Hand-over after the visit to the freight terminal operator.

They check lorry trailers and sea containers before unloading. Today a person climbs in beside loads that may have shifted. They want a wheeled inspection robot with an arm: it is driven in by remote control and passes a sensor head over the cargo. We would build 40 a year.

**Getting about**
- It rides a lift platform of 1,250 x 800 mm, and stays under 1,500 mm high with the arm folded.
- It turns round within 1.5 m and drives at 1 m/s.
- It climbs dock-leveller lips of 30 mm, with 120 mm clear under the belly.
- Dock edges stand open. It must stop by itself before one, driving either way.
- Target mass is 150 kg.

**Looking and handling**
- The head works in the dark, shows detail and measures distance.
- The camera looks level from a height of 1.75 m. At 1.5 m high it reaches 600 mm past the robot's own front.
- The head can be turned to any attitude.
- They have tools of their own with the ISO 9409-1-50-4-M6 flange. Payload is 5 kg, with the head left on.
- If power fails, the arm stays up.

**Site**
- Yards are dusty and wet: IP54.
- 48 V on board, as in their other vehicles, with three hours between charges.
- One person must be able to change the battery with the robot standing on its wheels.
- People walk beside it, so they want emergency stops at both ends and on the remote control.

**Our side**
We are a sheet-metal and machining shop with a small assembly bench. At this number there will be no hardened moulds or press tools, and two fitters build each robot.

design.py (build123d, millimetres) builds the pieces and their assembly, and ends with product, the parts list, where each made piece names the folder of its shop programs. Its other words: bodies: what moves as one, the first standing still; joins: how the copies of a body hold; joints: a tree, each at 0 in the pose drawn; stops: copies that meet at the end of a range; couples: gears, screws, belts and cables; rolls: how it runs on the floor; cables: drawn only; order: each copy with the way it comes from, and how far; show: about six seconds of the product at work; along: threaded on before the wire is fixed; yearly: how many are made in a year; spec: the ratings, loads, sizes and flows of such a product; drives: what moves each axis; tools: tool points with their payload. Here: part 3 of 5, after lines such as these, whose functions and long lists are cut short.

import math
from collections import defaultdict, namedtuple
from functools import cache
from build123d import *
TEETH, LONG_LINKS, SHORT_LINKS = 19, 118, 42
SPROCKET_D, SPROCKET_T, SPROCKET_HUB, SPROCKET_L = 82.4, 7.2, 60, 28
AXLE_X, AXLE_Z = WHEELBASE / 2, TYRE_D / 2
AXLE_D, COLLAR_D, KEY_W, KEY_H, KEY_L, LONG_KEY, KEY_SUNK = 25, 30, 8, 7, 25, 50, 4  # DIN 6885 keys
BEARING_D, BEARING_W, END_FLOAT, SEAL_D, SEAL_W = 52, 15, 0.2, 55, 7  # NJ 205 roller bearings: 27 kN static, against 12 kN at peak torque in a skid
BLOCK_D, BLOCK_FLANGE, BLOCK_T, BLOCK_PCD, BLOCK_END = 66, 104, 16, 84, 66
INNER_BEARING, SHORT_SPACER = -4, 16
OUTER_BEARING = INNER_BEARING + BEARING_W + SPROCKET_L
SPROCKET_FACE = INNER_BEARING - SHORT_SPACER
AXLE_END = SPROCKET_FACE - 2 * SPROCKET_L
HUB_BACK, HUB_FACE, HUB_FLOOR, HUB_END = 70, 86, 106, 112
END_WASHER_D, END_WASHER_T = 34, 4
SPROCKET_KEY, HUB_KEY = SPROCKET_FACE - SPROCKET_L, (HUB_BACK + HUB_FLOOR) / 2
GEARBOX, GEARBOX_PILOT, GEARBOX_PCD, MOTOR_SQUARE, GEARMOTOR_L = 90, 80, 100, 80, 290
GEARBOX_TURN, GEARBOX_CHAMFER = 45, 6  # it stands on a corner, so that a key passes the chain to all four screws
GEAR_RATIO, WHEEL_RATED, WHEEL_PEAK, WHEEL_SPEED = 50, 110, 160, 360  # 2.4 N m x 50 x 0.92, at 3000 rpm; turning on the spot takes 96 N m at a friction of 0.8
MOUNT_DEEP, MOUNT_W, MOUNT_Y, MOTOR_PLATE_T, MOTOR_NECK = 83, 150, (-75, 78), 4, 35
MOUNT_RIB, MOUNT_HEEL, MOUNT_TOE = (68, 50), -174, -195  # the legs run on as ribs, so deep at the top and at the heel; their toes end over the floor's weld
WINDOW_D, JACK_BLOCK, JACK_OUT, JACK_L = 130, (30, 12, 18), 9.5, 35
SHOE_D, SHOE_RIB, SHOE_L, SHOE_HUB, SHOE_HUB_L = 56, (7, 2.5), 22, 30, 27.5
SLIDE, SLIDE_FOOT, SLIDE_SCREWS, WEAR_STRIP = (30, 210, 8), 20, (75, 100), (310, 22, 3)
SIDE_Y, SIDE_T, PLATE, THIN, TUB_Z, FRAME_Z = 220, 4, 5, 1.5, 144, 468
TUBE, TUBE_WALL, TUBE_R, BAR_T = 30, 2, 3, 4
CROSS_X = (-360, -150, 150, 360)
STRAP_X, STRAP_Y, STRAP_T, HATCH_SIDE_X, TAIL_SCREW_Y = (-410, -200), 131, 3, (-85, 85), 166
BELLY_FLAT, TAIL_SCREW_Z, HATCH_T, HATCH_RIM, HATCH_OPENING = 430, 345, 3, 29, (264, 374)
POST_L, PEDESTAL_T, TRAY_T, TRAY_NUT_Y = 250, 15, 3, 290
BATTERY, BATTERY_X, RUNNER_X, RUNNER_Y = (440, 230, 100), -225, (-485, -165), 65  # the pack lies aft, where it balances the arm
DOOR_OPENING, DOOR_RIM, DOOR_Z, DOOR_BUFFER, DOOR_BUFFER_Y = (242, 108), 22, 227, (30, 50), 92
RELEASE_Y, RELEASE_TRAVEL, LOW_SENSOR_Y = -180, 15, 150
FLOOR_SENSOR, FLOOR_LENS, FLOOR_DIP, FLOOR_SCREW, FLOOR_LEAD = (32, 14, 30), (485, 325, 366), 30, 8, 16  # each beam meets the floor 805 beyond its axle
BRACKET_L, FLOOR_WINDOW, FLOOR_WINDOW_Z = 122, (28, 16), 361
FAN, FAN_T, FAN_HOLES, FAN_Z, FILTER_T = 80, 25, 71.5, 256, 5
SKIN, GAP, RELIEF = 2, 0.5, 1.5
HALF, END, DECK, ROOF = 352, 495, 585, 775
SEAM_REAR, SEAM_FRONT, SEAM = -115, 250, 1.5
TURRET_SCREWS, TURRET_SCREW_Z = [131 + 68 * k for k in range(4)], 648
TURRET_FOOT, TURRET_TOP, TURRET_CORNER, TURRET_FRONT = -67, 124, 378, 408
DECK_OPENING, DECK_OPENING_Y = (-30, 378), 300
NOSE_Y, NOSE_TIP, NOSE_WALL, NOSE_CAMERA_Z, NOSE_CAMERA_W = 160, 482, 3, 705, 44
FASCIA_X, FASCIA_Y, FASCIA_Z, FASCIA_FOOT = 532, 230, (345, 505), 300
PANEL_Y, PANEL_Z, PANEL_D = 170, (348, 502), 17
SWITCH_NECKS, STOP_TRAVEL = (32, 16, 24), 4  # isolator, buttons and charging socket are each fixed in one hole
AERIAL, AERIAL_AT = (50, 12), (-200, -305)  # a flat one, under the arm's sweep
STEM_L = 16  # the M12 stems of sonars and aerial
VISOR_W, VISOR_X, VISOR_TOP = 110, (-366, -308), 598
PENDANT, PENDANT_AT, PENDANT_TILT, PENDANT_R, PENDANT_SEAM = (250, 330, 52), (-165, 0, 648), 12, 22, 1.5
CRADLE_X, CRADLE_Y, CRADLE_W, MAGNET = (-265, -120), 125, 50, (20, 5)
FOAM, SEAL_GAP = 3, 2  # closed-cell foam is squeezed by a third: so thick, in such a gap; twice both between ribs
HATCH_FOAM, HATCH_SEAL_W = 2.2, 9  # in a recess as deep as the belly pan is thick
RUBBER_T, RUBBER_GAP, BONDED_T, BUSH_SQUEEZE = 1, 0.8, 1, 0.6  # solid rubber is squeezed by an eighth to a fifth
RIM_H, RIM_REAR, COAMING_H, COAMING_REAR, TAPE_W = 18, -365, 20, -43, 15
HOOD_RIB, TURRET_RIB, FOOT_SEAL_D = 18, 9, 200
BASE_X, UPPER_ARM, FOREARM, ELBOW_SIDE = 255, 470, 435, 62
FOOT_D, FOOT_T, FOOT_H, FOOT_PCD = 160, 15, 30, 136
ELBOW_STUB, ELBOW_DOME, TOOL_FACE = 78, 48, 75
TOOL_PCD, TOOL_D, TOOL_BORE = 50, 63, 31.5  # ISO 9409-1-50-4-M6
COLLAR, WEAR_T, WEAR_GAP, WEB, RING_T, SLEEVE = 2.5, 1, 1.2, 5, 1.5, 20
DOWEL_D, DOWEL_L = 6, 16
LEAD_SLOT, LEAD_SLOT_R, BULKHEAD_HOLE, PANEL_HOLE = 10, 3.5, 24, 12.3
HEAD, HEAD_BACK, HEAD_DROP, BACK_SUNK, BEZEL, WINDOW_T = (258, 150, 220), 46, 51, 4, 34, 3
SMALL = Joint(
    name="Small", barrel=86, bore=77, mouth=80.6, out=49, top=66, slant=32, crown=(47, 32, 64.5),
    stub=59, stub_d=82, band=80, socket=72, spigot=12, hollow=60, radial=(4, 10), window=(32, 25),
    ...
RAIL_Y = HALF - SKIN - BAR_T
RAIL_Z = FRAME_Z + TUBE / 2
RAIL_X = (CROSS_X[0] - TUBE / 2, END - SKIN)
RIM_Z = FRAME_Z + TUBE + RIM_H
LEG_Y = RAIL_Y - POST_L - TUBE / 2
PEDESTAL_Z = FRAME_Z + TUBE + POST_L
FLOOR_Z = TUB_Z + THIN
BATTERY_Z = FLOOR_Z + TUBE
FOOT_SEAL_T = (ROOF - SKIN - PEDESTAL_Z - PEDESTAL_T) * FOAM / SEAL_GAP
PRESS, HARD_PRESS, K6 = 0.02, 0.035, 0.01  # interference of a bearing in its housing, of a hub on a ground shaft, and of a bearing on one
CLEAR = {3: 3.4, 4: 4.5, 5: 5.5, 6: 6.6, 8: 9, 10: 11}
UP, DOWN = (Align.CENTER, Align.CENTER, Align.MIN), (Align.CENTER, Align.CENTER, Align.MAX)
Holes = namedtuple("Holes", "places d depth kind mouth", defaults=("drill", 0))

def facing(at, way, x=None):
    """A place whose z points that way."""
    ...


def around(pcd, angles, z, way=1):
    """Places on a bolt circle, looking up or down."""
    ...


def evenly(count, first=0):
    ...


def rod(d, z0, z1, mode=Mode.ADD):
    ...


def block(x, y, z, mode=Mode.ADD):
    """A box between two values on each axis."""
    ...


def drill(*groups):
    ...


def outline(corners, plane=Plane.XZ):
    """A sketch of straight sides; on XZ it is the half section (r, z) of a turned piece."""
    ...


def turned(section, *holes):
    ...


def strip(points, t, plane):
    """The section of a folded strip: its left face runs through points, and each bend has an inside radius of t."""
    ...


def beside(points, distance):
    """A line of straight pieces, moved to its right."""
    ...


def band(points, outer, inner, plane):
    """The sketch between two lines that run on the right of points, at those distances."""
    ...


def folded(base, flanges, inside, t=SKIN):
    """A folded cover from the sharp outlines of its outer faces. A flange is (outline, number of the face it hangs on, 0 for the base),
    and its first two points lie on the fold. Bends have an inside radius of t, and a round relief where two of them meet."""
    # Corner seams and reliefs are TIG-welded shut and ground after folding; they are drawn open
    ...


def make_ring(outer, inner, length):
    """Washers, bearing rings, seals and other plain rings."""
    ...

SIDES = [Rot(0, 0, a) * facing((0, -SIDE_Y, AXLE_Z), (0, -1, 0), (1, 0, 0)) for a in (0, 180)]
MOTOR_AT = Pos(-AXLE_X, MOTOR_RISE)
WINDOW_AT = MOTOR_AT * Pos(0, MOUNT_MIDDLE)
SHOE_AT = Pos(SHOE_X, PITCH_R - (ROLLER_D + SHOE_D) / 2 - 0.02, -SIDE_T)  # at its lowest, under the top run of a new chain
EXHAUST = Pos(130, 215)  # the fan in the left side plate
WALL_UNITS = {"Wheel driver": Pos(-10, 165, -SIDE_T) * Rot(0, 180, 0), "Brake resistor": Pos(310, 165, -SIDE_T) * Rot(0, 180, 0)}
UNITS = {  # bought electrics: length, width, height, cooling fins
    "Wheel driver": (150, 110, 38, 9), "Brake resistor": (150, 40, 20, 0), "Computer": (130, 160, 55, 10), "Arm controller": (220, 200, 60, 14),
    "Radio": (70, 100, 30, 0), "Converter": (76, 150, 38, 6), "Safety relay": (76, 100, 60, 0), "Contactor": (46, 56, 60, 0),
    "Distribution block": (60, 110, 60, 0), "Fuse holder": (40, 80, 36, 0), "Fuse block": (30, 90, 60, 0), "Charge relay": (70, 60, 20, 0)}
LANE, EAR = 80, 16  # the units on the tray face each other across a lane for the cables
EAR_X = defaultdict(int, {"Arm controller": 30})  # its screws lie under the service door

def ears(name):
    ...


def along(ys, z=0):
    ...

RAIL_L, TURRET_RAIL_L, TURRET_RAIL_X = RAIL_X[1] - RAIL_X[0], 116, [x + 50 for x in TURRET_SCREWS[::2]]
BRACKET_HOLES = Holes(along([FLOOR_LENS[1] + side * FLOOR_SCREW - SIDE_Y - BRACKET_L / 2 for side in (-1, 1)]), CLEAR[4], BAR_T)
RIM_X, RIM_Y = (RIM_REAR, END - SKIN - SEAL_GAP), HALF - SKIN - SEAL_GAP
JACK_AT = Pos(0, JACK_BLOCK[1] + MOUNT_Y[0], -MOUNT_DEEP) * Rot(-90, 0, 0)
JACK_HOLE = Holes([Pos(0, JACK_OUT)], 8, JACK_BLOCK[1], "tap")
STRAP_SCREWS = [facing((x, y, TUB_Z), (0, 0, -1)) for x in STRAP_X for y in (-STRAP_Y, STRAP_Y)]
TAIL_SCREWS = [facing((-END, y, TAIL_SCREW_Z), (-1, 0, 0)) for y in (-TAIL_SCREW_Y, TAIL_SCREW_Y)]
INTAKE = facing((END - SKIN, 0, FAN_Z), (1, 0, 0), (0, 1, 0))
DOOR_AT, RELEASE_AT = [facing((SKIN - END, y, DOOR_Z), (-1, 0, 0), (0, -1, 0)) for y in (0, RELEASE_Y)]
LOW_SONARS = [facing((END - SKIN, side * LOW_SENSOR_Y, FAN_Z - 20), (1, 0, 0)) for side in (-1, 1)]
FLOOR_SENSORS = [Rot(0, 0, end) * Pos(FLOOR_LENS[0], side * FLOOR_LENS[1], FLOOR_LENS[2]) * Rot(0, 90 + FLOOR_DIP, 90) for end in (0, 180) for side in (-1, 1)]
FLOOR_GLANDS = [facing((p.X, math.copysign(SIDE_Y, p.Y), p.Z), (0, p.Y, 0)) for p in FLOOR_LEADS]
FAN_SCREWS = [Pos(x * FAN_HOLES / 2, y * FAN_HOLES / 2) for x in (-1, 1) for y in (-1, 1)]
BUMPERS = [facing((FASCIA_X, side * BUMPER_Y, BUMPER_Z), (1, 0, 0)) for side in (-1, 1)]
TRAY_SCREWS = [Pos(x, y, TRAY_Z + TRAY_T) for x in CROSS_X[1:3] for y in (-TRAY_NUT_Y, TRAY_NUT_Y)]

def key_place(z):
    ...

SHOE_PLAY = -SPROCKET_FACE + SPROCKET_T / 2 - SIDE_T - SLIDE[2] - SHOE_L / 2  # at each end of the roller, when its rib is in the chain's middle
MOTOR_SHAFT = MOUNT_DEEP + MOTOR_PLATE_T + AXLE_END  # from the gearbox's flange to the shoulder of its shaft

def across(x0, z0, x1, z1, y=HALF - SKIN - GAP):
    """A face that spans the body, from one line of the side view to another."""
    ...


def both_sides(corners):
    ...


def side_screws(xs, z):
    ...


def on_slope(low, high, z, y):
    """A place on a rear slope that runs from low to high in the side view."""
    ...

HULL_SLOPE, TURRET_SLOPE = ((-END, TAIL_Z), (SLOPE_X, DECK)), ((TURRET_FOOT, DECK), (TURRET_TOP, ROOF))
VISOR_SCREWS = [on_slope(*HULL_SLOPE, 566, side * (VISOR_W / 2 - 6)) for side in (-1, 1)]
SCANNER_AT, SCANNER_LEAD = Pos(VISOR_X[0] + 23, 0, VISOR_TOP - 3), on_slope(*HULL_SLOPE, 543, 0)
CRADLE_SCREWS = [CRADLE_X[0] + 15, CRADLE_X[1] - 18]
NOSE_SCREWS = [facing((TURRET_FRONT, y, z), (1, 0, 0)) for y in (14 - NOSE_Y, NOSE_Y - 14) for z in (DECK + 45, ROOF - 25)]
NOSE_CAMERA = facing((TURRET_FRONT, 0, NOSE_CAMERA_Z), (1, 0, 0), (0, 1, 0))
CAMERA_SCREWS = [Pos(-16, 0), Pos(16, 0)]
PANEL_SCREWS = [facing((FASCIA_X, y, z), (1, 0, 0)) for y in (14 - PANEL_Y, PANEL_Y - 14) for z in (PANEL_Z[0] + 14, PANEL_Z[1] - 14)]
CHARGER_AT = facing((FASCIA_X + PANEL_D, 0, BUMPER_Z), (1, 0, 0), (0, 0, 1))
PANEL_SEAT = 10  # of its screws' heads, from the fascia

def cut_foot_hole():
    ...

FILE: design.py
@cache
def make_front_turret():
    rear = SEAM_FRONT + SEAM / 2
    plan = [(rear, HALF), (TURRET_CORNER, HALF), (TURRET_FRONT, NOSE_Y)]
    a, b = Vector(plan[1]), Vector(plan[2])
    a, b = a + (b - a).normalized() * (SKIN + 2 * GAP), b + (a - b).normalized() * GAP
    facets = [([(a.X, s * a.Y, ROOF), (b.X, s * b.Y, ROOF), (b.X, s * b.Y, DECK), (a.X, s * a.Y, DECK)], 0) for s in (-1, 1)]
    with BuildPart() as cover:
        add(folded([(x, y, ROOF) for x, y in plan] + [(x, -y, ROOF) for x, y in plan[::-1]],
                   [(across(TURRET_FRONT, ROOF, TURRET_FRONT, DECK, NOSE_Y - GAP), 0), *facets, *both_sides([(rear, ROOF), (TURRET_CORNER, ROOF), (TURRET_CORNER, DECK), (rear, DECK)])], (BASE_X, 0, DECK)))
        cut_foot_hole()
        drill(Holes(side_screws(TURRET_SCREWS[2:], TURRET_SCREW_Z), CLEAR[4], SKIN), Holes([NOSE_CAMERA], PANEL_HOLE, SKIN),
              Holes(NOSE_SCREWS, 4, SKIN), Holes([NOSE_CAMERA * p for p in CAMERA_SCREWS], CLEAR[4], SKIN))
    return cover.part


# ---------------------------------------------------------------- ribs, coamings and seals inside the covers
INNER, SEAM_FRONT_X = HALF - SKIN, (SEAM_FRONT - SEAM / 2, SEAM_FRONT + SEAM / 2)
# A rib lies in a cover's edge at a seam, and a gasket between two ribs. Each is the line of the cover's inside across the body, and a depth.
HOOD_LINE = [(-INNER, RIM_Z), (-INNER, DECK - SKIN), (INNER, DECK - SKIN), (INNER, RIM_Z)], HOOD_RIB
CORNER_LINE = [(DECK_OPENING_Y, DECK - SKIN), (INNER, DECK - SKIN), (INNER, RIM_Z)], HOOD_RIB
TURRET_LINE = [(FOOT_SEAL_D / 2, ROOF - SKIN), (INNER, ROOF - SKIN), (INNER, DECK + COAMING_H)], TURRET_RIB


def rib(line, thickness, short=0, proud=0):
    """Centred on x = 0; it ends "short" before the line does. A gasket stands "proud", so that the skin squeezes its edge too."""
    points, depth = [Vector(p) for p in line[0]], line[1]
    points[0], points[-1] = [a + (b - a).normalized() * short for a, b in (points[:2], points[:-3:-1])]
    with BuildPart() as plate:
        with BuildSketch(Plane.YZ) as shape:
            add(band(points, -proud, depth, Plane.XY))
            for outer, inner in zip(beside(points, -proud)[1:-1], beside(points, depth)[1:-1]):
                fillet(shape.vertices().sort_by_distance(outer)[0], SKIN + proud)
                fillet(shape.vertices().sort_by_distance(inner)[0], depth)
        extrude(amount=thickness / 2, both=True)
    return plate.part


@cache
def make_hood_rib():
    return rib(HOOD_LINE, PLATE, 1.5)


@cache
def make_corner_rib():
    return rib(CORNER_LINE, PLATE, 1.5)


@cache
def make_turret_rib():
    return rib(TURRET_LINE, PLATE, 1.5)


@cache
def make_hood_gasket():
    return rib(HOOD_LINE, 2 * FOAM, proud=FOAM - SEAL_GAP)


@cache
def make_corner_gasket():
    return rib(CORNER_LINE, 2 * FOAM, proud=FOAM - SEAL_GAP)


@cache
def make_turret_gasket():
    return rib(TURRET_LINE, 2 * FOAM, proud=FOAM - SEAL_GAP)


# A coaming stands on the deck inside the turret, which slides down over its foam tape.
REAR_COAMING = [(SEAM_FRONT_X[0], -RIM_Y), (COAMING_REAR, -RIM_Y), (COAMING_REAR, RIM_Y), (SEAM_FRONT_X[0], RIM_Y)]
FRONT_COAMING = beside([(SEAM_FRONT_X[1], HALF), (TURRET_CORNER, HALF), (TURRET_FRONT, NOSE_Y), (TURRET_FRONT, -NOSE_Y), (TURRET_CORNER, -HALF), (SEAM_FRONT_X[1], -HALF)], SKIN + SEAL_GAP)
HULL_RIM = [(0, RIM_Y), (RIM_X[1], RIM_Y), (RIM_X[1], -RIM_Y), (RIM_X[0], -RIM_Y), (RIM_X[0], RIM_Y), (-0.1, RIM_Y)]


def coaming(line):
    with BuildPart() as upstand:
        extrude(strip(line, SKIN, Plane.XY.offset(DECK)), COAMING_H)
    return upstand.part


def tape(line, top):
    with BuildPart() as foam:
        extrude(band(line, -FOAM, 0, Plane.XY.offset(top)), -TAPE_W)
    return foam.part


@cache
def make_rear_coaming():
    return coaming(REAR_COAMING)


@cache
def make_front_coaming():
    return coaming(FRONT_COAMING)


@cache
def make_foot_seal():
    """Between the pedestal and the turret's roof, and tight on the arm's foot."""
    return make_ring(FOOT_SEAL_D, FOOT_D - 2, FOOT_SEAL_T)


def pilots(places):
    """Holes for 3.5 tapping screws in a printed piece; each place is on the mating face and looks into the piece."""
    with Locations(*places):
        rod(2.8, 0, 10, Mode.SUBTRACT)


def nose_body(wall):
    chin, tip, top = TURRET_FRONT + 35 - wall, NOSE_TIP - wall, ROOF - wall
    rounds = {(tip, top): 42 - wall, (tip, 668 + wall / 3): 70 - wall, (chin, 612 + wall / 3): 12 + wall}
    with BuildPart() as body:
        with BuildSketch(Plane.XZ) as side:
            Polygon((TURRET_FRONT, DECK + 1 + wall), (chin, DECK + 1 + wall), *list(rounds)[::-1], (TURRET_FRONT, top), align=None)
            for corner, radius in rounds.items():
                fillet(side.vertices().sort_by_distance(corner)[0], radius)
        extrude(amount=NOSE_Y - wall, both=True)
        ends = body.faces().sort_by(Axis.Y)
        fillet([e for f in (ends[0], ends[-1]) for e in f.edges() if e.center().X > TURRET_FRONT + 1 and e.center().Z > DECK + 2 + wall], 7 - wall)
    return body.part


@cache
def make_nose():
    with BuildPart() as nose:
        add(nose_body(0))
        add(nose_body(NOSE_WALL), mode=Mode.SUBTRACT)
        for p in NOSE_SCREWS:
            y, z = p.position.Y, p.position.Z
            block((TURRET_FRONT, TURRET_FRONT + 14), (y - math.copysign(5, y), math.copysign(NOSE_Y - 1, y)), (z - 5, z + 5))
        pilots(NOSE_SCREWS)
        with Locations(NOSE_CAMERA):
            rod(33, 0, NOSE_TIP, Mode.SUBTRACT)
    return nose.part


@cache
def make_camera_gasket():
    """Behind the nose camera: it seals the holes of its lead and its screws."""
    with BuildPart() as pad:
        with BuildSketch():
            RectangleRounded(NOSE_CAMERA_W, NOSE_CAMERA_W, 2)
            Circle(PANEL_HOLE / 2 - 3, mode=Mode.SUBTRACT)  # keeps the lead off the hole's edge
        extrude(amount=RUBBER_T)
        drill(Holes([p * Pos(0, 0, RUBBER_T) for p in CAMERA_SCREWS], CLEAR[4], RUBBER_T))
    return pad.part


def panel_outline(inset, x):
    with BuildSketch(Plane.YZ.offset(x)) as shape:
        with Locations((0, sum(PANEL_Z) / 2)):
            RectangleRounded(2 * (PANEL_Y - inset), PANEL_Z[1] - PANEL_Z[0] - 2 * inset, 16 - inset)
    return shape.sketch


@cache
def make_front_panel():
    """Its bosses bear on the fascia, and its rim on the gasket."""
    with BuildPart() as panel:
        for wall, mode in ((0, Mode.ADD), (NOSE_WALL, Mode.SUBTRACT)):
            extrude(panel_outline(wall, FASCIA_X + SEAL_GAP), PANEL_D - SEAL_GAP - wall, taper=12, mode=mode)
        with Locations(*PANEL_SCREWS):
            rod(12, 0, PANEL_D - 1)
            rod(CLEAR[4], 0, PANEL_SEAT, Mode.SUBTRACT)
            rod(8.2, PANEL_SEAT, PANEL_D, Mode.SUBTRACT)
        drill(Holes([CHARGER_AT], SWITCH_NECKS[2] + 0.4, NOSE_WALL))
    return panel.part


@cache
def make_panel_gasket():
    with BuildPart() as ring:
        extrude(panel_outline(0, FASCIA_X), FOAM)
        extrude(panel_outline(6, FASCIA_X), FOAM, mode=Mode.SUBTRACT)
    return ring.part


@cache
def make_scanner_hood():
    rear, front = VISOR_X
    top, foot = [on_slope(*HULL_SLOPE, z, 0).position for z in (DECK - 6, 552)]
    with BuildPart() as hood:
        extrude(outline([(rear, VISOR_TOP, 2), (front, VISOR_TOP, 2), (top.X, top.Z), (foot.X, foot.Z), (rear, VISOR_TOP - 26)]), VISOR_W / 2, both=True)
        block((rear + 2.5, front - 3), (12 - VISOR_W / 2, VISOR_W / 2 - 12), (foot.Z, VISOR_TOP - 3), Mode.SUBTRACT)
        pilots(VISOR_SCREWS)
        drill(Holes([SCANNER_AT * p * Pos(0, 0, 3) for p in along((-12, 12))], CLEAR[4], 3))
    return hood.part


PENDANT_PLACE = Pos(PENDANT_AT) * Rot(0, PENDANT_TILT, 0)
PEG = Pos(-25, 0, -PENDANT[2] / 2)
MAGNET_AT, STRIKER = PEG * Pos(-40, 0), (26, 1.5)


def peg(play):
    """Its flat lets the pendant seat only one way round, over the magnets"""
    with BuildPart() as pin:
        rod(12 + 2 * play, -2, 9 + play)
        block((3 + play, 7), (-7, 7), (-2, 10), Mode.SUBTRACT)
    return pin.part


@cache
def make_pendant_cradle():
    with BuildPart() as cradle:
        with BuildSketch(Plane.XY.offset(DECK)):
            with Locations((sum(CRADLE_X) / 2, 0)):
                RectangleRounded(CRADLE_X[1] - CRADLE_X[0], CRADLE_W, 12)
        extrude(amount=80)
        split(bisect_by=Plane(PENDANT_PLACE * PEG), keep=Keep.BOTTOM)
        with Locations(PENDANT_PLACE * PEG):
            add(peg(0))
        with Locations(PENDANT_PLACE * MAGNET_AT):
            rod(MAGNET[0] + 0.3, 1, -MAGNET[1], Mode.SUBTRACT)
        block((CRADLE_SCREWS[0] + 8, CRADLE_SCREWS[1] - 8), (4 - CRADLE_W / 2, CRADLE_W / 2 - 4), (DECK, DECK + 24), Mode.SUBTRACT)
        pilots([Pos(x, 0, DECK) for x in CRADLE_SCREWS])
    return cradle.part


# ================================================================ sensor head
# Its origin is the middle of the tool flange's face, x looks forward.
HEAD_X = (HEAD_BACK - TOOL_FACE, HEAD_BACK - TOOL_FACE + HEAD[0])
HEAD_Z = (-HEAD_DROP, HEAD[2] - HEAD_DROP)
HEAD_MIDDLE, SHELL_END, BEZEL_LIP = sum(HEAD_Z) / 2, HEAD_X[1] - BEZEL, 14
BEZEL_TAPE = 8  # behind the lip
SENSOR_WALL, WINDOW_X = HEAD_X[1] - 18, HEAD_X[1] - 3 - WINDOW_T  # the pane lies sunk behind the bezel's rim
WINDOW_SCREWS = [facing((WINDOW_X, y, HEAD_MIDDLE + z), (1, 0, 0)) for y in (-60, 60) for z in (-95, 0, 95)]
BAFFLES, WINDOW_STOP_D, SENSOR_PLATE = (-25, 57), 7, 3
BEZEL_SCREWS = [facing((SHELL_END - 8, y, z), (0, 0, z)) for y in (-45, 45) for z in HEAD_Z]
HEAD_GLANDS = [facing((x, HEAD[1] / 2, HEAD_MIDDLE + 60), (0, 1, 0)) for x in (22, 56)]  # on the side, where they pass the wrist at every angle
SENSORS = {"Zoom camera": (56, 64, 95, 40, [(0, 20)]), "Lamp": (50, 36, 24, 26, [(-37, -62), (37, -62)]), "Range sensor": (44, 26, 30, 16, [(0, 82)])}  # wide, high, deep, lens, places


def sensor_places(name):
    return [facing((SENSOR_WALL, y, HEAD_MIDDLE + z), (1, 0, 0), (0, 1, 0)) for y, z in SENSORS[name][4]]


def sensor_screws(name):
    return [Pos(side * (SENSORS[name][0] / 2 - 4), 0) for side in (-1, 1)]


def head_section(plane, inset, radius):
    with BuildSketch(plane) as section:
        with Locations((0, HEAD_MIDDLE)):
            RectangleRounded(HEAD[1] - 2 * inset, HEAD[2] - 2 * inset, radius)
    return section.sketch


def head_shell(*holes):
    """One half; the two are butt-welded along the top and the bottom, and ground flush."""
    y = HEAD[1] / 2
    with BuildPart() as shell:
        extrude(strip([(0, HEAD_Z[1]), (y, HEAD_Z[1]), (y, HEAD_Z[0]), (0, HEAD_Z[0])], THIN, Plane.YZ.offset(HEAD_X[0])), SHELL_END - HEAD_X[0], dir=(1, 0, 0))
        drill(Holes(BEZEL_SCREWS[2:], 4, THIN), *holes)
    return shell.part


@cache
def make_left_head_shell():
    return head_shell(Holes(HEAD_GLANDS, PANEL_HOLE, THIN))


@cache
def make_right_head_shell():
    return head_shell()


@cache
def make_head_back():
    """Its hole squeezes the tool flange's flat ring, which so seals the head."""
    x = HEAD_X[0] + BACK_SUNK
    with BuildPart() as plate:
        extrude(head_section(Plane.YZ.offset(x), THIN + 0.1, THIN), THIN)
        drill(Holes([facing((x, 0, 0), (-1, 0, 0))], SMALL.band + 2 * 0.8 * RING_T, THIN))
    return plate.part


FLANGE_SCREWS = [facing((SIDE_T, 0, 0), (1, 0, 0), (0, 0, 1)) * p for p in around(TOOL_PCD, evenly(4, 45), 0)]
BULKHEAD_DOWEL = Holes([facing((SIDE_T, 0, TOOL_PCD / 2), (1, 0, 0))], DOWEL_D + 0.02, SIDE_T, "ream")


@cache
def make_head_bulkhead():
    with BuildPart() as plate:
        extrude(head_section(Plane.YZ, THIN + 0.1, THIN), SIDE_T)
        with BuildSketch(Plane.YZ):
            Circle(BULKHEAD_HOLE / 2)
            with Locations((0, HEAD_MIDDLE + 42)):
                RectangleRounded(HEAD[1] - 22, 114, 12)
            with Locations((0, -5)):
                with GridLocations(100, 42, 2, 2):
                    Circle(16)
        extrude(amount=SIDE_T, mode=Mode.SUBTRACT)
        drill(Holes(FLANGE_SCREWS, CLEAR[6], SIDE_T), BULKHEAD_DOWEL)
    return plate.part


def lens_rooms(x):
    """Lamps, camera and range sensor each have a room of their own up to the pane, so that no lamplight strays into the lenses."""
    with BuildSketch(Plane.YZ.offset(x)) as rooms:
        add(head_section(Plane.XY, 10, 6))
        with Locations(*[(0, HEAD_MIDDLE + z) for z in BAFFLES]):
            Rectangle(HEAD[1], 5, mode=Mode.SUBTRACT)
        with Locations(*[(p.position.Y, p.position.Z) for p in WINDOW_SCREWS]):
            Circle(WINDOW_STOP_D + 1, mode=Mode.SUBTRACT)
    return rooms.sketch


@cache
def make_head_bezel():
    with BuildPart() as bezel:
        extrude(head_section(Plane.YZ.offset(SHELL_END), 0, 2 * THIN), BEZEL)
        extrude(head_section(Plane.YZ.offset(SHELL_END), THIN + GAP, THIN), -BEZEL_LIP)
        extrude(head_section(Plane.YZ.offset(SHELL_END), THIN + SEAL_GAP, THIN), -BEZEL_LIP - BEZEL_TAPE)
        extrude(head_section(Plane.YZ.offset(SENSOR_WALL), THIN + SEAL_GAP + 2, THIN), -BEZEL - BEZEL_LIP, mode=Mode.SUBTRACT)
        extrude(lens_rooms(SENSOR_WALL + SENSOR_PLATE), BEZEL, mode=Mode.SUBTRACT)
        extrude(head_section(Plane.YZ.offset(WINDOW_X - SEAL_GAP), 4, 6), BEZEL, mode=Mode.SUBTRACT)  # the window's rebate
        with Locations(*WINDOW_SCREWS):
            rod(WINDOW_STOP_D, 0, -SEAL_GAP)
        pilots([p * Rot(180, 0, 0) for p in WINDOW_SCREWS])
        with Locations(*BEZEL_SCREWS):
            block((-5, 5), (-5, 5), (-THIN, -THIN - 12))
        pilots([p * Pos(0, 0, -THIN) * Rot(180, 0, 0) for p in BEZEL_SCREWS])
        for name, size in SENSORS.items():
            faces = [p * Pos(0, 0, SENSOR_PLATE) for p in sensor_places(name)]
            drill(Holes(faces, size[3] + 0.6, SENSOR_PLATE), Holes([p * s for p in faces for s in sensor_screws(name)], CLEAR[3], SENSOR_PLATE))
    return bezel.part


@cache
def make_bezel_tape():
    back = Plane.YZ.offset(SHELL_END - BEZEL_LIP)
    with BuildPart() as foam:
        extrude(head_section(back, THIN + SEAL_GAP - FOAM, THIN + FOAM), -BEZEL_TAPE)
        extrude(head_section(back, THIN + SEAL_GAP, THIN), -BEZEL_TAPE, mode=Mode.SUBTRACT)
    return foam.part


@cache
def make_head_window():
    with BuildPart() as window:
        extrude(head_section(Plane.YZ.offset(WINDOW_X), 4.3, 6), WINDOW_T)
        drill(Holes([p * Pos(0, 0, WINDOW_T) for p in WINDOW_SCREWS], CLEAR[4], WINDOW_T))
    return window.part


@cache
def make_window_gasket():
    back = WINDOW_X - SEAL_GAP
    with BuildPart() as pad:
        extrude(head_section(Plane.YZ.offset(back), 4.3, 6), FOAM)
        extrude(lens_rooms(back), FOAM, mode=Mode.SUBTRACT)
        drill(Holes([p * Pos(0, 0, FOAM - SEAL_GAP) for p in WINDOW_SCREWS], WINDOW_STOP_D + 0.5, FOAM))
    return pad.part


def sensor_holes(name):
    return Holes(sensor_screws(name), 3, 6, "blind")


def sensor(name):
    wide, high, deep, lens, _ = SENSORS[name]
    with BuildPart() as unit:
        Box(wide, high, deep, align=DOWN)
        chamfer(unit.edges().filter_by(Axis.Z), 2)
        rod(lens, 0, 8)
        rod(lens - 5, 7, 8, Mode.SUBTRACT)
        drill(sensor_holes(name))
    return unit.part


# ================================================================ bought units of the body
SOCKET_L = 6
SOCKETS = {  # where cables plug in: (side, along it, height)
    "Wheel driver": {"supply": ("y", 30, 22), "safety": ("y", 0, 22), "bus": ("y", -30, 22), "motor": ("x", -20, 24), "encoder": ("x", 15, 24), "resistor": ("-x", 0, 14)},
    "Brake resistor": {"lead": ("x", 0, 14)},
    "Computer": {k: ("y", 22 * (i % 6) - 55, 16 + 22 * (i // 6)) for i, k in enumerate((
        "supply", "scanner", "radio", "arm", "head", "safety", "nose", "sonar 1", "sonar 2", "low sonars", "wheels 1", "wheels 2"))},
    "Arm controller": {"computer": ("y", -90, 16), "stop": ("y", -60, 46), "logic": ("y", -45, 16), "supply": ("y", -20, 30), "arm": ("y", 20, 46), "pendant": ("y", 75, 46)},
    "Radio": {"computer": ("y", -20, 16), "stop": ("y", -8, 22), "aerial": ("-y", 0, 22)},
    "Converter": {"in": ("y", -28, 26), "out": ("y", -12, 16)},
    "Fuse block": {k: ("y", 14 * (i % 2) - 7, 12 + 13 * (i // 2)) for i, k in enumerate(("in", "computer", "relay", "arm", "fan 1", "fan 2", "head"))},
    "Charge relay": {"socket": ("-x", 0, 12), "plus": ("x", -20, 12), "minus": ("x", -6, 12)},
    "Safety relay": {k: ("y", 18 * (i % 4) - 27, 16 + 18 * (i // 4)) for i, k in enumerate((
        "computer", "brake feed", "release", "supply", "coil 1", "coil 2", "mirror 1", "mirror 2", "wheels 1", "wheels 2", "arm", "radio"))}
    | {"front stop": ("-y", -20, 28), "reset": ("-y", 20, 28), "rear stop": ("-y", 0, 28), "charger": ("-x", 0, 34)} | {f"floor {k}": ("-x", 38 - 18 * k, 16) for k in range(1, 5)},
    "Contactor": {"in": ("y", -12, 16), "out": ("y", 12, 16), "coil": ("y", 12, 34), "mirror": ("y", -12, 34), "tap": ("y", -12, 50)},
    "Distribution block": {"plus": ("y", -20, 16), "minus": ("y", 20, 16), "arm": ("y", 20, 33), "wheels 1": ("y", 0, 33), "wheels 2": ("y", -20, 33),
                           "tap": ("y", -21, 50), "converter": ("y", -7, 50), "brake feed": ("y", 7, 50), "charger": ("-y", -20, 12)},
    "Fuse holder": {"in": ("y", 0, 16), "out": ("x", 0, 26), "charger": ("-y", -12, 12)}}

def socket_place(name, socket):
    (length, width, *_), (side, offset, high) = UNITS[name], SOCKETS[name][socket]
    return {"y": facing((offset, width / 2, high), (0, 1, 0)), "-y": facing((offset, -width / 2, high), (0, -1, 0)),
            "x": facing((length / 2, offset, high), (1, 0, 0)), "-x": facing((-length / 2, offset, high), (-1, 0, 0))}[side]


def unit(name):
    length, width, high, fins = UNITS[name]
    with BuildPart() as case:
        Box(length, width, high, align=UP)
        chamfer(case.edges().filter_by(Axis.Z), 1.5)
        if fins:
            with Locations((0, 0, high)):
                with GridLocations(length / (fins + 1), 0, fins, 1):
                    Box(length / (fins + 1) / 2, width, 10, mode=Mode.SUBTRACT)
        with Locations((EAR_X[name], 0)):
            Box(min(length - 6, 40), width + 2 * EAR, 2, align=UP)
        drill(Holes([p * Pos(0, 0, 2) for p in ears(name)], CLEAR[4], 2))
        with Locations(*[socket_place(name, s) for s in SOCKETS[name]]):
            rod(11, 0, SOCKET_L)
    return case.part


BATTERY_PLUG, BATTERY_SOCKET = (16, 36, 42), Pos(-BATTERY[0] / 2 - 11, 52, 52)  # the socket's mouth looks up, on the pack's rear face
DOOR_BUFFER_THREAD = Holes([Pos()], 6, 8, "blind")


@cache
def make_battery():
    rear = -BATTERY[0] / 2
    with BuildPart() as pack:
        Box(*BATTERY, align=UP)
        fillet(pack.edges(), 5)
        block((rear - 36, rear), (-72, 26), (44, 56))  # handle
        block((rear - 28, rear), (-66, 20), (44, 56), Mode.SUBTRACT)
        with Locations(BATTERY_SOCKET):
            Box(BATTERY_PLUG[0] + 6, BATTERY_PLUG[1] + 6, 40, align=DOWN)
            Box(BATTERY_PLUG[0] - HARD_PRESS, BATTERY_PLUG[1] - HARD_PRESS, 14, align=DOWN, mode=Mode.SUBTRACT)
    return pack.part


@cache
def make_battery_plug():
    with BuildPart() as half:
        with Locations((0, 0, -14)):
            Box(*BATTERY_PLUG[:2], BATTERY_PLUG[2] + 14, align=UP)
        chamfer(half.edges().group_by(Axis.Z)[0], 1)
    return half.part


@cache
def make_door_buffer():
    r, length = DOOR_BUFFER[0] / 2, DOOR_BUFFER[1]
    return turned([(0, 0), (r, 0), (r, -length, 1), (0, -length)], DOOR_BUFFER_THREAD)


@cache
def make_fan():
    with BuildPart() as fan:
        with BuildSketch():
            RectangleRounded(FAN, FAN, 4)
            Circle(FAN / 2 - 2, mode=Mode.SUBTRACT)
            Circle(17)
        extrude(amount=-FAN_T)
        with Locations(*[Rot(0, 0, a) * Pos(FAN / 4 + 7, 0, -FAN_T / 2) * Rot(40, 0, 0) for a in evenly(7)]):
            Box(FAN / 4 + 3, 18, 1.5)
        drill(Holes(FAN_SCREWS, 4.3, FAN_T))
    return fan.part


@cache
def make_fan_filter():
    # The filter mat behind its slats is left out
    with BuildPart() as cassette:
        with BuildSketch():
            RectangleRounded(FAN + 4, FAN + 4, 5)
            with GridLocations(0, 8, 1, 8):
                Rectangle(FAN - 18, 5, mode=Mode.SUBTRACT)
        extrude(amount=FILTER_T)
        drill(Holes([p * Pos(0, 0, FILTER_T) for p in FAN_SCREWS], CLEAR[4], FILTER_T))
    return cassette.part


@cache
def make_fan_gasket():
    with BuildPart() as ring:
        with BuildSketch():
            RectangleRounded(FAN + 4, FAN + 4, 5)
            Circle(FAN / 2 - 2, mode=Mode.SUBTRACT)
        extrude(amount=RUBBER_T)
        drill(Holes([p * Pos(0, 0, RUBBER_T) for p in FAN_SCREWS], CLEAR[4], RUBBER_T))
    return ring.part


PENDANT_STOP = Pos(-2, 100, PENDANT[2] / 2)
PENDANT_LEAD = facing((PENDANT[0] / 2 - 45, -PENDANT[1] / 2, 0), (0, -1, 0))


@cache
def make_pendant():
    length, width, thick = PENDANT
    with BuildPart() as pendant:
        Box(length, width, thick)
        fillet(pendant.edges(), PENDANT_R)
        with BuildSketch():  # the seam between its two shells
            Rectangle(length + 2, width + 2)
            RectangleRounded(length - 2 * PENDANT_SEAM, width - 2 * PENDANT_SEAM, PENDANT_R - PENDANT_SEAM, mode=Mode.SUBTRACT)
        extrude(amount=PENDANT_SEAM / 2, both=True, mode=Mode.SUBTRACT)
        block((32 - length / 2, length / 2 - 32), (32 - width / 2, 62), (thick / 2 - 2, thick / 2), Mode.SUBTRACT)
        with Locations(*[Pos(0, y) * PEG for y in (-CRADLE_Y, CRADLE_Y)]):
            add(peg(0.3), mode=Mode.SUBTRACT)
        with Locations(*[Pos(0, y) * MAGNET_AT for y in (-CRADLE_Y, CRADLE_Y)]):
            rod(STRIKER[0], 0, STRIKER[1], Mode.SUBTRACT)
        with Locations(PENDANT_LEAD):
            rod(12, -4, 10)
    return pendant.part


@cache
def make_pendant_screen():
    with BuildPart() as screen:
        block((33.5 - PENDANT[0] / 2, PENDANT[0] / 2 - 33.5), (33.5 - PENDANT[1] / 2, 60.5), (PENDANT[2] / 2 - 2, PENDANT[2] / 2 - 0.5))
    return screen.part


@cache
def make_pendant_stop():
    return turned([(0, 0), (13, 0), (13, 7), (20, 7), (20, 15, 3), (0, 18)])


@cache
def make_stop_button():
    r = SWITCH_NECKS[1] / 2
    return turned([(0, -36), (7, -36), (7, -12), (r, -12), (r, 0), (11, 0), (11, 4), (5.1, 4), (5.1, 2), (6.6, 2), (6.6, -STOP_TRAVEL), (0, -STOP_TRAVEL)])


@cache
def make_stop_mushroom():
    return turned([(0, 0), (6.5, 0), (6.5, 2), (5, 2), (5, 4 + STOP_TRAVEL), (15, 4 + STOP_TRAVEL), (15, 15, 2), (0, 18)])


@cache
def make_reset_button():
    # Its button is drawn in one with its body
    r = SWITCH_NECKS[1] / 2
    return turned([(0, -36), (7, -36), (7, -12), (r, -12), (r, 0), (11, 0), (11, 5, 1), (7.5, 5), (7.5, 4), (0, 4)])


@cache
def make_brake_release():
    r, floor = SWITCH_NECKS[1] / 2, -RELEASE_TRAVEL - 3
    return turned([(0, -45), (7, -45), (7, -12), (r, -12), (r, 0), (11, 0), (11, 4), (3.1, 4), (3.1, 0), (5.1, 0), (5.1, floor), (0, floor)])


@cache
def make_release_knob():
    """Pulled out, it lifts both wheel brakes by their wires, so that a dead robot can be pushed or towed."""
    return turned([(0, -RELEASE_TRAVEL - 3), (5, -RELEASE_TRAVEL - 3), (5, -RELEASE_TRAVEL), (3, -RELEASE_TRAVEL), (3, 14), (16, 14), (16, 21, 2), (0, 21)])


@cache
def make_isolator():
    r = SWITCH_NECKS[0] / 2
    with BuildPart() as switch:
        revolve(outline([(0, -48), (15, -48), (15, -12), (r, -12), (r, 0), (26, 0), (26, 4, 1), (5.1, 4), (5.1, -6), (0, -6)]), Axis.Z)
        revolve(outline([(4, -6), (12.1, -6), (12.1, 0), (4, 0)]), Axis.Z, 120, mode=Mode.SUBTRACT)  # the knob's lug turns a quarter in here
    return switch.part


@cache
def make_isolator_knob():
    with BuildPart() as knob:
        rod(10, -5.9, 4.1)
        revolve(outline([(4, -5.9), (12, -5.9), (12, -0.1), (4, -0.1)]), Axis.Z, 30)
        rod(36, 4.1, 8)
        extrude(outline([(-22, 8), (22, 8), (14, 12), (-22, 18)]), 6, both=True)
    return knob.part


@cache
def make_charging_socket():
    """With its cap on."""
    r = SWITCH_NECKS[2] / 2
    return turned([(0, -44), (11, -44), (11, -12), (r, -12), (r, 0), (17, 0), (17, 3), (15, 3), (15, 10, 1.5), (0, 10)])


@cache
def make_sonar():
    return turned([(0, -STEM_L), (6, -STEM_L), (6, 0), (17, 0), (17, 9, 2), (11, 9), (11, 8), (0, 8)])


FLOOR_SENSOR_HOLES = Holes([facing((side * FLOOR_SCREW, FLOOR_SENSOR[1] / 2, -FLOOR_SENSOR[2] / 2), (0, 1, 0)) for side in (-1, 1)], 4, 7, "blind")


@cache
def make_floor_sensor():
    with BuildPart() as case:
        Box(*FLOOR_SENSOR, align=DOWN)
        chamfer(case.edges().filter_by(Axis.Z), 1)
        with GridLocations(12, 0, 2, 1):  # sender and receiver
            rod(8, 0, -1, Mode.SUBTRACT)
        drill(FLOOR_SENSOR_HOLES)
    return case.part


@cache
def make_aerial():
    return turned([(0, -STEM_L), (6, -STEM_L), (6, 0), (AERIAL[0] / 2, 0), (AERIAL[0] / 2, AERIAL[1], 5), (0, AERIAL[1])])


SCANNER_HOLES = Holes(along((-12, 12)), 4, 7, "blind")
NOSE_CAMERA_HOLES = Holes([p * Rot(180, 0, 0) for p in CAMERA_SCREWS], 4, 8, "blind")


@cache
def make_scanner():
    return turned([(0, 0), (19, 0), (19, -30), (9, -39), (0, -39)], SCANNER_HOLES)


@cache
def make_nose_camera():
    length = NOSE_TIP - TURRET_FRONT - 1
    with BuildPart() as camera:
        Box(NOSE_CAMERA_W, NOSE_CAMERA_W, 40, align=UP)
        rod(32, 40, length)
        rod(24, length - 2, length, Mode.SUBTRACT)
        drill(NOSE_CAMERA_HOLES)
    return camera.part


# ================================================================ where everything goes, in the order of assembly
placed, bodies, joins, order, screws_used = defaultdict(list), defaultdict(list, frame=[]), [], [], {}
joints, couples, drives, stops = [], [], [], []
X, Y, Z = Vector(1, 0, 0), Vector(0, 1, 0), Vector(0, 0, 1)


def pointing(place, way=Z):
    return (place * Pos(way)).position - place.position


def copy_of(piece, place, body="frame"):
    placed[piece].append(place)
    bodies[body].append(f"{piece}-{len(placed[piece])}")
    return bodies[body][-1]


def step(steps, copies, way, travel=150, **how):
    steps.append({"put": list(copies), **({"from": way, "travel": travel} if way is not None else how)})


def put(steps, piece, place, body="frame", way=Z, travel=150, on=None, by="press"):
    """Places one copy, which comes from its own direction "way", and joins it to the copies "on"."""
    name = copy_of(piece, place, body)
    step(steps, [name], pointing(place, way), travel)
    joins.extend([name, other, by] for other in ([on] if isinstance(on, str) else on or []))
    return name


def put_group(steps, name, inner, way, travel=200):
    steps.append({"group": name, "steps": inner})
    step(steps, ["@" + name], way, travel)


def by_hatch(place, *moves):
    """What was put last lies at that place in the tub: its way goes on by those moves, to the middle, and out through the hatch."""
    path = [Vector(order[-1].pop("from")) * order[-1].pop("travel"), *moves]
    end = sum(path, place.position)
    order[-1]["path"] = [move for move in (*path, -end.X * X, -end.Y * Y, -400 * Z) if move.length > 0.01]


def from_behind(places, thickness=SKIN):
    return [p * Pos(0, 0, -thickness) * Rot(180, 0, 0) for p in places]


def hand_switch(steps, name, piece, handle, place, kind, way, travel):
    switch = [copy_of(handle, place, name), copy_of(piece, place)]
    step(steps, switch, pointing(place), 80)
    joints.append({"name": name, "type": kind, "on": "frame", "moves": name, "at": place.position, "axis": pointing(place, way), "range": [0, travel], "holds_by": switch})
    stops.extend({"joint": name, "at": end, "between": switch} for end in (0, travel))


def on_washer(steps, piece, place):
    """A unit whose M12 stem goes through a cover, on a rubber washer."""
    put(steps, "Sealing washer", place, travel=40)
    put(steps, piece, place * Pos(0, 0, RUBBER_GAP), travel=40)


def clinch_nuts(steps, places, sheet, thickness):
    """Behind those holes."""
    for place in places:
        put(steps, "Clinch nut", place * Pos(0, 0, -thickness) * Rot(180, 0, 0), travel=15, on=sheet)


def stretch_on(steps, piece, place, on, body="frame", by="press"):
    """Rubber that is stretched or pinched into place, or foam tape that is stuck on by hand."""
    name = copy_of(piece, place, body)
    step(steps, [name], None, in_place="opened")
    joins.extend([name, other, by] for other in ([on] if isinstance(on, str) else on))


def fasten(steps, standard, d, length, places, body="frame", travel=None, black=False):
    kind = {"ISO4762": "Cap screw M", "ISO7380": "Button screw M", "ISO10642": "Countersunk screw M", "TAPPING": "Tapping screw "}[standard]
    piece = f"{'Black ' + kind.lower().replace(' m', ' M') if black else kind}{d}x{length}"
    screws_used[piece] = {"bought": f"{standard} {'' if standard == 'TAPPING' else 'M'}{d}x{length}", **({"finish": "blackened steel"} if black else {})}
    batches = defaultdict(list)
    for place in places:
        batches[tuple(round(v, 6) for v in pointing(place))].append(copy_of(piece, place, body))
    for way, names in batches.items():
        step(steps, names, way, travel or length + 15)


def hinge(name, on, moves, place, **more):
    joints.append({"name": name, "type": "hinge", "on": on, "moves": moves, "at": place.position, "axis": pointing(place), **more})


def bearing(steps, number, place, fixed, turning, seat, way=Z, shift=0):
    """Its outer ring is pressed into "seat"; with none, it slides."""
    rings = [copy_of(f"Bearing {number} outer ring", place * Pos(0, 0, shift), fixed), copy_of(f"Bearing {number} inner ring", place, turning)]
    step(steps, rings, pointing(place, way), 80)
    joins.extend([[rings[0], seat, "press"]] if seat else [])
    return rings[1]


# ---------------------------------------------------------------- the welded frame (MAG; tub, roofs and rim are welded tight all along)
# Every screw into metal that has no locking nut is set with medium threadlocker, which also seals its thread.
pan = put(order, "Belly pan", Pos())
clinch_nuts(order, TAIL_SCREWS, pan, SKIN + THIN)
plates = [put(order, f"{hand} side plate", side, on=pan, by="weld") for hand, side in zip(("Right", "Left"), SIDES)]
hatch_frame = put(order, "Hatch frame", Pos(0, 0, FLOOR_Z), travel=400, on=pan, by="weld")
door_frame = put(order, "Door frame", DOOR_AT * Pos(0, 0, -THIN - SIDE_T), way=-Z, travel=20, on=pan, by="weld")
by_hatch(DOOR_AT)
for y in (-RUNNER_Y, RUNNER_Y):
    runner = copy_of("Battery runner", Pos(sum(RUNNER_X) / 2, y, FLOOR_Z + TUBE / 2) * Rot(0, 0, 90))
    step(order, [runner], None, path=[50 * Z, -400 * X])
    joins.append([runner, pan, "weld"])
for side, plate in zip(SIDES, plates):
    mount = put(order, "Motor mount", side * MOTOR_AT, way=-Z, travel=60, on=plate, by="weld")
    by_hatch(side * MOTOR_AT)
    put(order, "Jack block", side * MOTOR_AT * JACK_AT, way=Y, on=mount, by="weld")
cross_tubes = [put(order, "Cross tube", Pos(x, 0, RAIL_Z), on=plates + [pan] * (x == CROSS_X[0]), by="weld") for x in CROSS_X]
front_bar = put(order, "Front bar", facing((END - SKIN, 0, RAIL_Z), X, Z), on=pan, by="weld")
for place in BUMPERS:
    put(order, "Bumper post", place * Pos(0, 0, -SKIN), on=[pan, front_bar], by="weld")
rails, rims = [], []
for s, plate in zip((-1, 1), plates):
    rails.append(put(order, "Hull rail", facing((sum(RAIL_X) / 2, s * INNER, RAIL_Z), s * Y, s * Z), on=[*cross_tubes, front_bar], by="weld"))
    put(order, "Wheel well roof", Pos(0, s * (SIDE_Y + INNER - GAP) / 2, FRAME_Z - THIN), way=s * Y, on=[plate, rails[-1], cross_tubes[0], front_bar], by="weld")
for angle, end in ((0, front_bar), (180, cross_tubes[0])):
    rims.append(put(order, "Hull rim", Pos(sum(RIM_X) / 2, 0, RIM_Z - RIM_H) * Rot(0, 0, angle), on=[end, *rails, *rims], by="weld"))
legs = []
for s in (-1, 1):
    for x, tube, rail_x in zip(CROSS_X[2:], cross_tubes[2:], TURRET_RAIL_X):
        legs.append(put(order, "Post", facing((x, s * LEG_Y, PEDESTAL_Z - POST_L / 2), -s * Y, s * X), way=Y, on=tube, by="weld"))
        outrigger = put(order, "Post", facing((x, s * (RAIL_Y - POST_L / 2), TURRET_SCREW_Z), -Z, X), way=-s * Y, on=legs[-1], by="weld")
        put(order, "Turret rail", facing((rail_x, s * INNER, TURRET_SCREW_Z), s * Y, s * Z), on=outrigger, by="weld")
floor_brackets = []
for place in FLOOR_SENSORS:
    top, s = (place * Pos(0, FLOOR_SENSOR[1] / 2, -FLOOR_SENSOR[2] / 2)).position, math.copysign(1, place.position.Y)
    floor_brackets.append(facing((top.X, s * (SIDE_Y + BRACKET_L / 2), top.Z), pointing(place, Y), s * Y.cross(pointing(place, Y))) * Pos(0, 0, BAR_T))
    put(order, "Floor bracket", floor_brackets[-1], way=Y, on=plates[s > 0], by="weld")
pedestal = put(order, "Pedestal plate", Pos(BASE_X, 0, PEDESTAL_Z), on=legs, by="weld")
for place in TRAY_SCREWS:
    put(order, "Rivet nut", Pos(0, 0, -TRAY_T - 1) * place, travel=30, on=cross_tubes[CROSS_X.index(round(place.position.X))], by="crimp")
for place, bracket, gland in zip(FLOOR_SENSORS, floor_brackets, FLOOR_GLANDS):
    put(order, "Cable gland", gland, travel=40)
    put(order, "Lock nut", from_behind([gland], SIDE_T)[0], travel=120)
    by_hatch(gland)
    put(order, "Floor sensor", place, travel=60)
    fasten(order, "ISO7380", 4, 10, [bracket * p for p in BRACKET_HOLES.places])


# ---------------------------------------------------------------- the wheel drives
def mount_unit(name, place, screw_l):
    put(order, name, place, travel=100)
    if name in WALL_UNITS:
        by_hatch(place)
    fasten(order, "ISO7380", 4, screw_l, [place * p * Pos(0, 0, 2) for p in ears(name)], travel=UNITS[name][2] + 20)


def end_screw(steps, place, body, in_tub=False):
    put(steps, "End washer", place, body, travel=12)
    if in_tub:
        by_hatch(place)
    fasten(steps, "ISO7380", 10, 20, [place * Pos(0, 0, END_WASHER_T)], body, travel=21)
    if in_tub:
        by_hatch(place)


def on_axle(piece, place, body):
    name = put(order, piece, place, body, way=-Z, travel=62)
    by_hatch(place)
    return name


for side in SIDES:
    for name, place in WALL_UNITS.items():
        mount_unit(name, side * place, 6)
wheel_places, TOOTH = {}, 360 / TEETH
for side, hand, ends in zip(SIDES, ("right", "left"), (("rear", "front"), ("front", "rear"))):
    motor_at, drive = side * MOTOR_AT * Pos(0, 0, -MOUNT_DEEP - MOTOR_PLATE_T) * Rot(0, 0, GEARBOX_TURN), f"{hand} drive"
    shaft_at = motor_at * Rot(0, 0, 90 - GEARBOX_TURN - TOOTH / 4)
    gearmotor = [copy_of("Gearmotor", motor_at), copy_of("Gearmotor shaft", shaft_at, drive)]
    steps = []
    step(steps, gearmotor, -pointing(side))
    put(steps, "Motor plate", motor_at)
    put_group(order, f"{hand} gearmotor", steps, -pointing(side), 36)
    by_hatch(motor_at * Pos(0, 0, -125), pointing(side, X) * 130, pointing(side) * 28)
    seats = [motor_at * p for p in around(GEARBOX_PCD, evenly(4, 45), MOTOR_PLATE_T + PLATE)]
    for place in seats:
        put(order, "Washer M6", place, travel=120)
    fasten(order, "ISO4762", 6, 20, [p * Pos(0, 0, 1.6) for p in seats], travel=120)
    jack, steps = side * MOTOR_AT * JACK_AT * JACK_HOLE.places[0] * Rot(180, 0, 0), []
    fasten(steps, "ISO4762", 8, JACK_L, [jack * Pos(0, 0, JACK_L + JACK_AT.position.Y + (GEARBOX - GEARBOX_CHAMFER) / math.sqrt(2))])
    put(steps, "Jam nut", jack * Pos(0, 0, JACK_BLOCK[1]), way=-Z, travel=30)
    put_group(order, f"{hand} jack screw", steps, -Z, 45)
    by_hatch(jack)
    pinion = put(order, "Sprocket", shaft_at * Pos(0, 0, MOTOR_SHAFT + SPROCKET_L - SPROCKET_T / 2), drive, travel=120)
    end_screw(order, shaft_at * Pos(0, 0, MOTOR_SHAFT + SPROCKET_L), drive)
    hinge(drive, "frame", drive, motor_at)
    drives.append({"joint": f"{hand} {ends[0]} wheel", "by": gearmotor, "rated": WHEEL_RATED, "peak": WHEEL_PEAK, "speed": WHEEL_SPEED, "brake": True})
    wheel_places[hand] = [(f"{hand} {end} wheel", side * Pos(x, 0), angle) for end, x, angle in zip(ends, (-AXLE_X, AXLE_X), (90, 7 * TOOTH - 90))], drive, pinion
for side, plate, (axles, drive, pinion) in zip(SIDES, plates, wheel_places.values()):
    sprockets = []
    for wheel, at, angle in axles:
        axle, steps, shaft = at * Rot(0, 0, angle), [], []
        block_ = put(steps, "Bearing housing", at)
        races = [bearing(steps, "NJ205", at * Pos(0, 0, OUTER_BEARING), "frame", wheel, block_)]
        put(steps, "Shaft seal", at * Pos(0, 0, BLOCK_END - SEAL_W - 1), on=block_)
        stub = put(steps, "Stub axle", axle, wheel, travel=200, on=races)
        put(steps, "Long spacer", axle * Pos(0, 0, INNER_BEARING + BEARING_W), wheel, way=-Z)
        joins.append([bearing(steps, "NJ205", at * Pos(0, 0, INNER_BEARING), "frame", wheel, block_, -Z, END_FLOAT), stub, "press"])
        put(steps, "Short spacer", axle * Pos(0, 0, SPROCKET_FACE), wheel, way=-Z)
        put(steps, "Inner seal", at * Pos(0, 0, INNER_BEARING - SEAL_W - 1), way=-Z, on=block_)
        put(steps, "Parallel key", axle * key_place(HUB_KEY), wheel, travel=40)
        if sprockets:
            put(steps, "Parallel key", axle * key_place(SPROCKET_KEY + (LONG_KEY - KEY_L) / 2), wheel, travel=40)
        else:
            put(steps, "Long key", axle * key_place(SPROCKET_KEY), wheel, travel=40)
        put(steps, "Wheel hub", axle, wheel)
        end_screw(steps, axle * Pos(0, 0, HUB_FLOOR), wheel)
        put_group(order, f"{wheel} axle", steps, pointing(at))
        joins.append([block_, plate, "glue"])  # flange sealant, which only seals
        fasten(order, "ISO4762", 8, 20, [at * p for p in around(BLOCK_PCD, evenly(4, 45), -SIDE_T, -1)], travel=MOUNT_RIB[0] + 20)
        by_hatch(at)
        sprockets.append(on_axle("Sprocket" if sprockets else "Double sprocket", axle * Pos(0, 0, SPROCKET_FACE - SPROCKET_T / 2), wheel))
        if len(sprockets) > 1:
            on_axle("Long spacer", axle * Pos(0, 0, AXLE_END), wheel)
        end_screw(order, axle * Pos(0, 0, AXLE_END) * Rot(180, 0, 0), wheel, True)
        hinge(wheel, "frame", wheel, at)
    steps, hub_at = [], side * from_behind([SHOE_AT], SLIDE[2])[0]
    put(steps, "Shoe hub", hub_at)
    put(steps, "Chain shoe", hub_at * Pos(0, 0, SHOE_PLAY), way=-Z)
    put(steps, "Shoe slide", side * SHOE_AT)
    fasten(steps, "ISO4762", 8, 35, [hub_at * Pos(0, 0, SHOE_HUB_L)])
    put_group(order, f"{drive} shoe", steps, -pointing(side), 60)
    by_hatch(side * SHOE_AT)
    seats = [side * SHOE_AT * p for p in along(SLIDE_SCREWS, SIDE_T)]
    step(order, [copy_of("Washer M8", p) for p in seats], pointing(side))
    fasten(order, "ISO4762", 8, 16, [p * Pos(0, 0, 1.6) for p in seats])
    stretch_on(order, "Wear strip", Pos(pointing(side) * (HATCH_OPENING[1] + WEAR_STRIP[1]) / 2 + (FLOOR_Z + SIDE_T) * Z), hatch_frame, by="glue")
    chains = [copy_of("Short chain", axles[0][1] * Pos(0, 0, SPROCKET_FACE - SPROCKET_L - SPROCKET_T / 2) * Rot(0, 0, 90)),
              copy_of("Long chain", axles[0][1] * Pos(0, 0, SPROCKET_FACE - SPROCKET_T / 2))]
    step(order, chains, None, in_place="wound")
    couples += [{"follows": drive, "drive": axles[0][0], "between": [pinion, sprockets[0]], "belt": chains[0]},
                {"follows": axles[1][0], "drive": axles[0][0], "between": sprockets[::-1], "belt": chains[1]}]
    stretch_on(order, "Service plug", side * WINDOW_AT, plate)

# ---------------------------------------------------------------- fans, battery and electrics
FANS = ((INTAKE, THIN, 40), (SIDES[1] * EXHAUST, SIDE_T, 45))  # place, wall and screws' length
for place, wall, length in FANS:
    put(order, "Fan", place * Pos(0, 0, -wall), way=-Z, travel=45)
    by_hatch(place, -20 * Z)
    put(order, "Fan gasket", place)
    put(order, "Fan filter", place * Pos(0, 0, RUBBER_GAP))
    seats = [place * p * Pos(0, 0, RUBBER_GAP + FILTER_T) for p in FAN_SCREWS]
    step(order, [copy_of("Bonded seal M4", p) for p in seats], pointing(place), 20)
    fasten(order, "ISO7380", 4, length, [p * Pos(0, 0, BONDED_T) for p in seats])
    step(order, [copy_of("Nut M4", place * p) for p in from_behind(FAN_SCREWS, wall + FAN_T)], -pointing(place), 20)
    by_hatch(place, -20 * Z)
for place in LOW_SONARS:
    on_washer(order, "Sonar", place)
    put(order, "Lock nut", from_behind([place], THIN)[0], travel=25)
    by_hatch(place, -place.position.Y / 2 * Y)
hand_switch(order, "brake release", "Brake release", "Release knob", RELEASE_AT, "slide", Z, RELEASE_TRAVEL)
put(order, "Stop button ring", from_behind([RELEASE_AT], THIN)[0], travel=55)
by_hatch(RELEASE_AT, -RELEASE_Y * Y)
for x, bolts in zip(STRAP_X, (STRAP_SCREWS[:2], STRAP_SCREWS[2:])):
    steps = []
    hoop = put(steps, "Battery strap", Pos(x, 0, FLOOR_Z))
    put(steps, "Battery pad", Pos(x, 0, BATTERY_Z + BATTERY[2] + SEAL_GAP - FOAM), way=-Z, on=hoop, by="glue")
    put_group(order, f"padded {hoop.lower()}", steps, Z, 5)
    by_hatch(Pos(x, 0))
    step(order, [copy_of("Bonded seal M6", p) for p in bolts], -Z, 20)
    fasten(order, "ISO7380", 6, 16, [p * Pos(0, 0, BONDED_T) for p in bolts])
    step(order, [copy_of("Nut M6", p) for p in from_behind(bolts, THIN + STRAP_T)], Z, 15)
    by_hatch(Pos(x, 0))
put(order, "Hatch gasket", Pos(0, 0, FLOOR_Z - HATCH_FOAM), way=-Z, on=hatch_frame, by="glue")
steps, under_hatch = [], Pos(0, 0, TUB_Z - HATCH_T) * Rot(180, 0, 0)
hatch = put(steps, "Belly hatch", Pos(0, 0, TUB_Z - HATCH_T))
put(steps, "Battery stop", Pos(BATTERY_X + BATTERY[0] / 2, 0, TUB_Z), on=hatch, by="weld")  # TIG, stitched
put_group(order, "hatch", steps, -Z, 120)
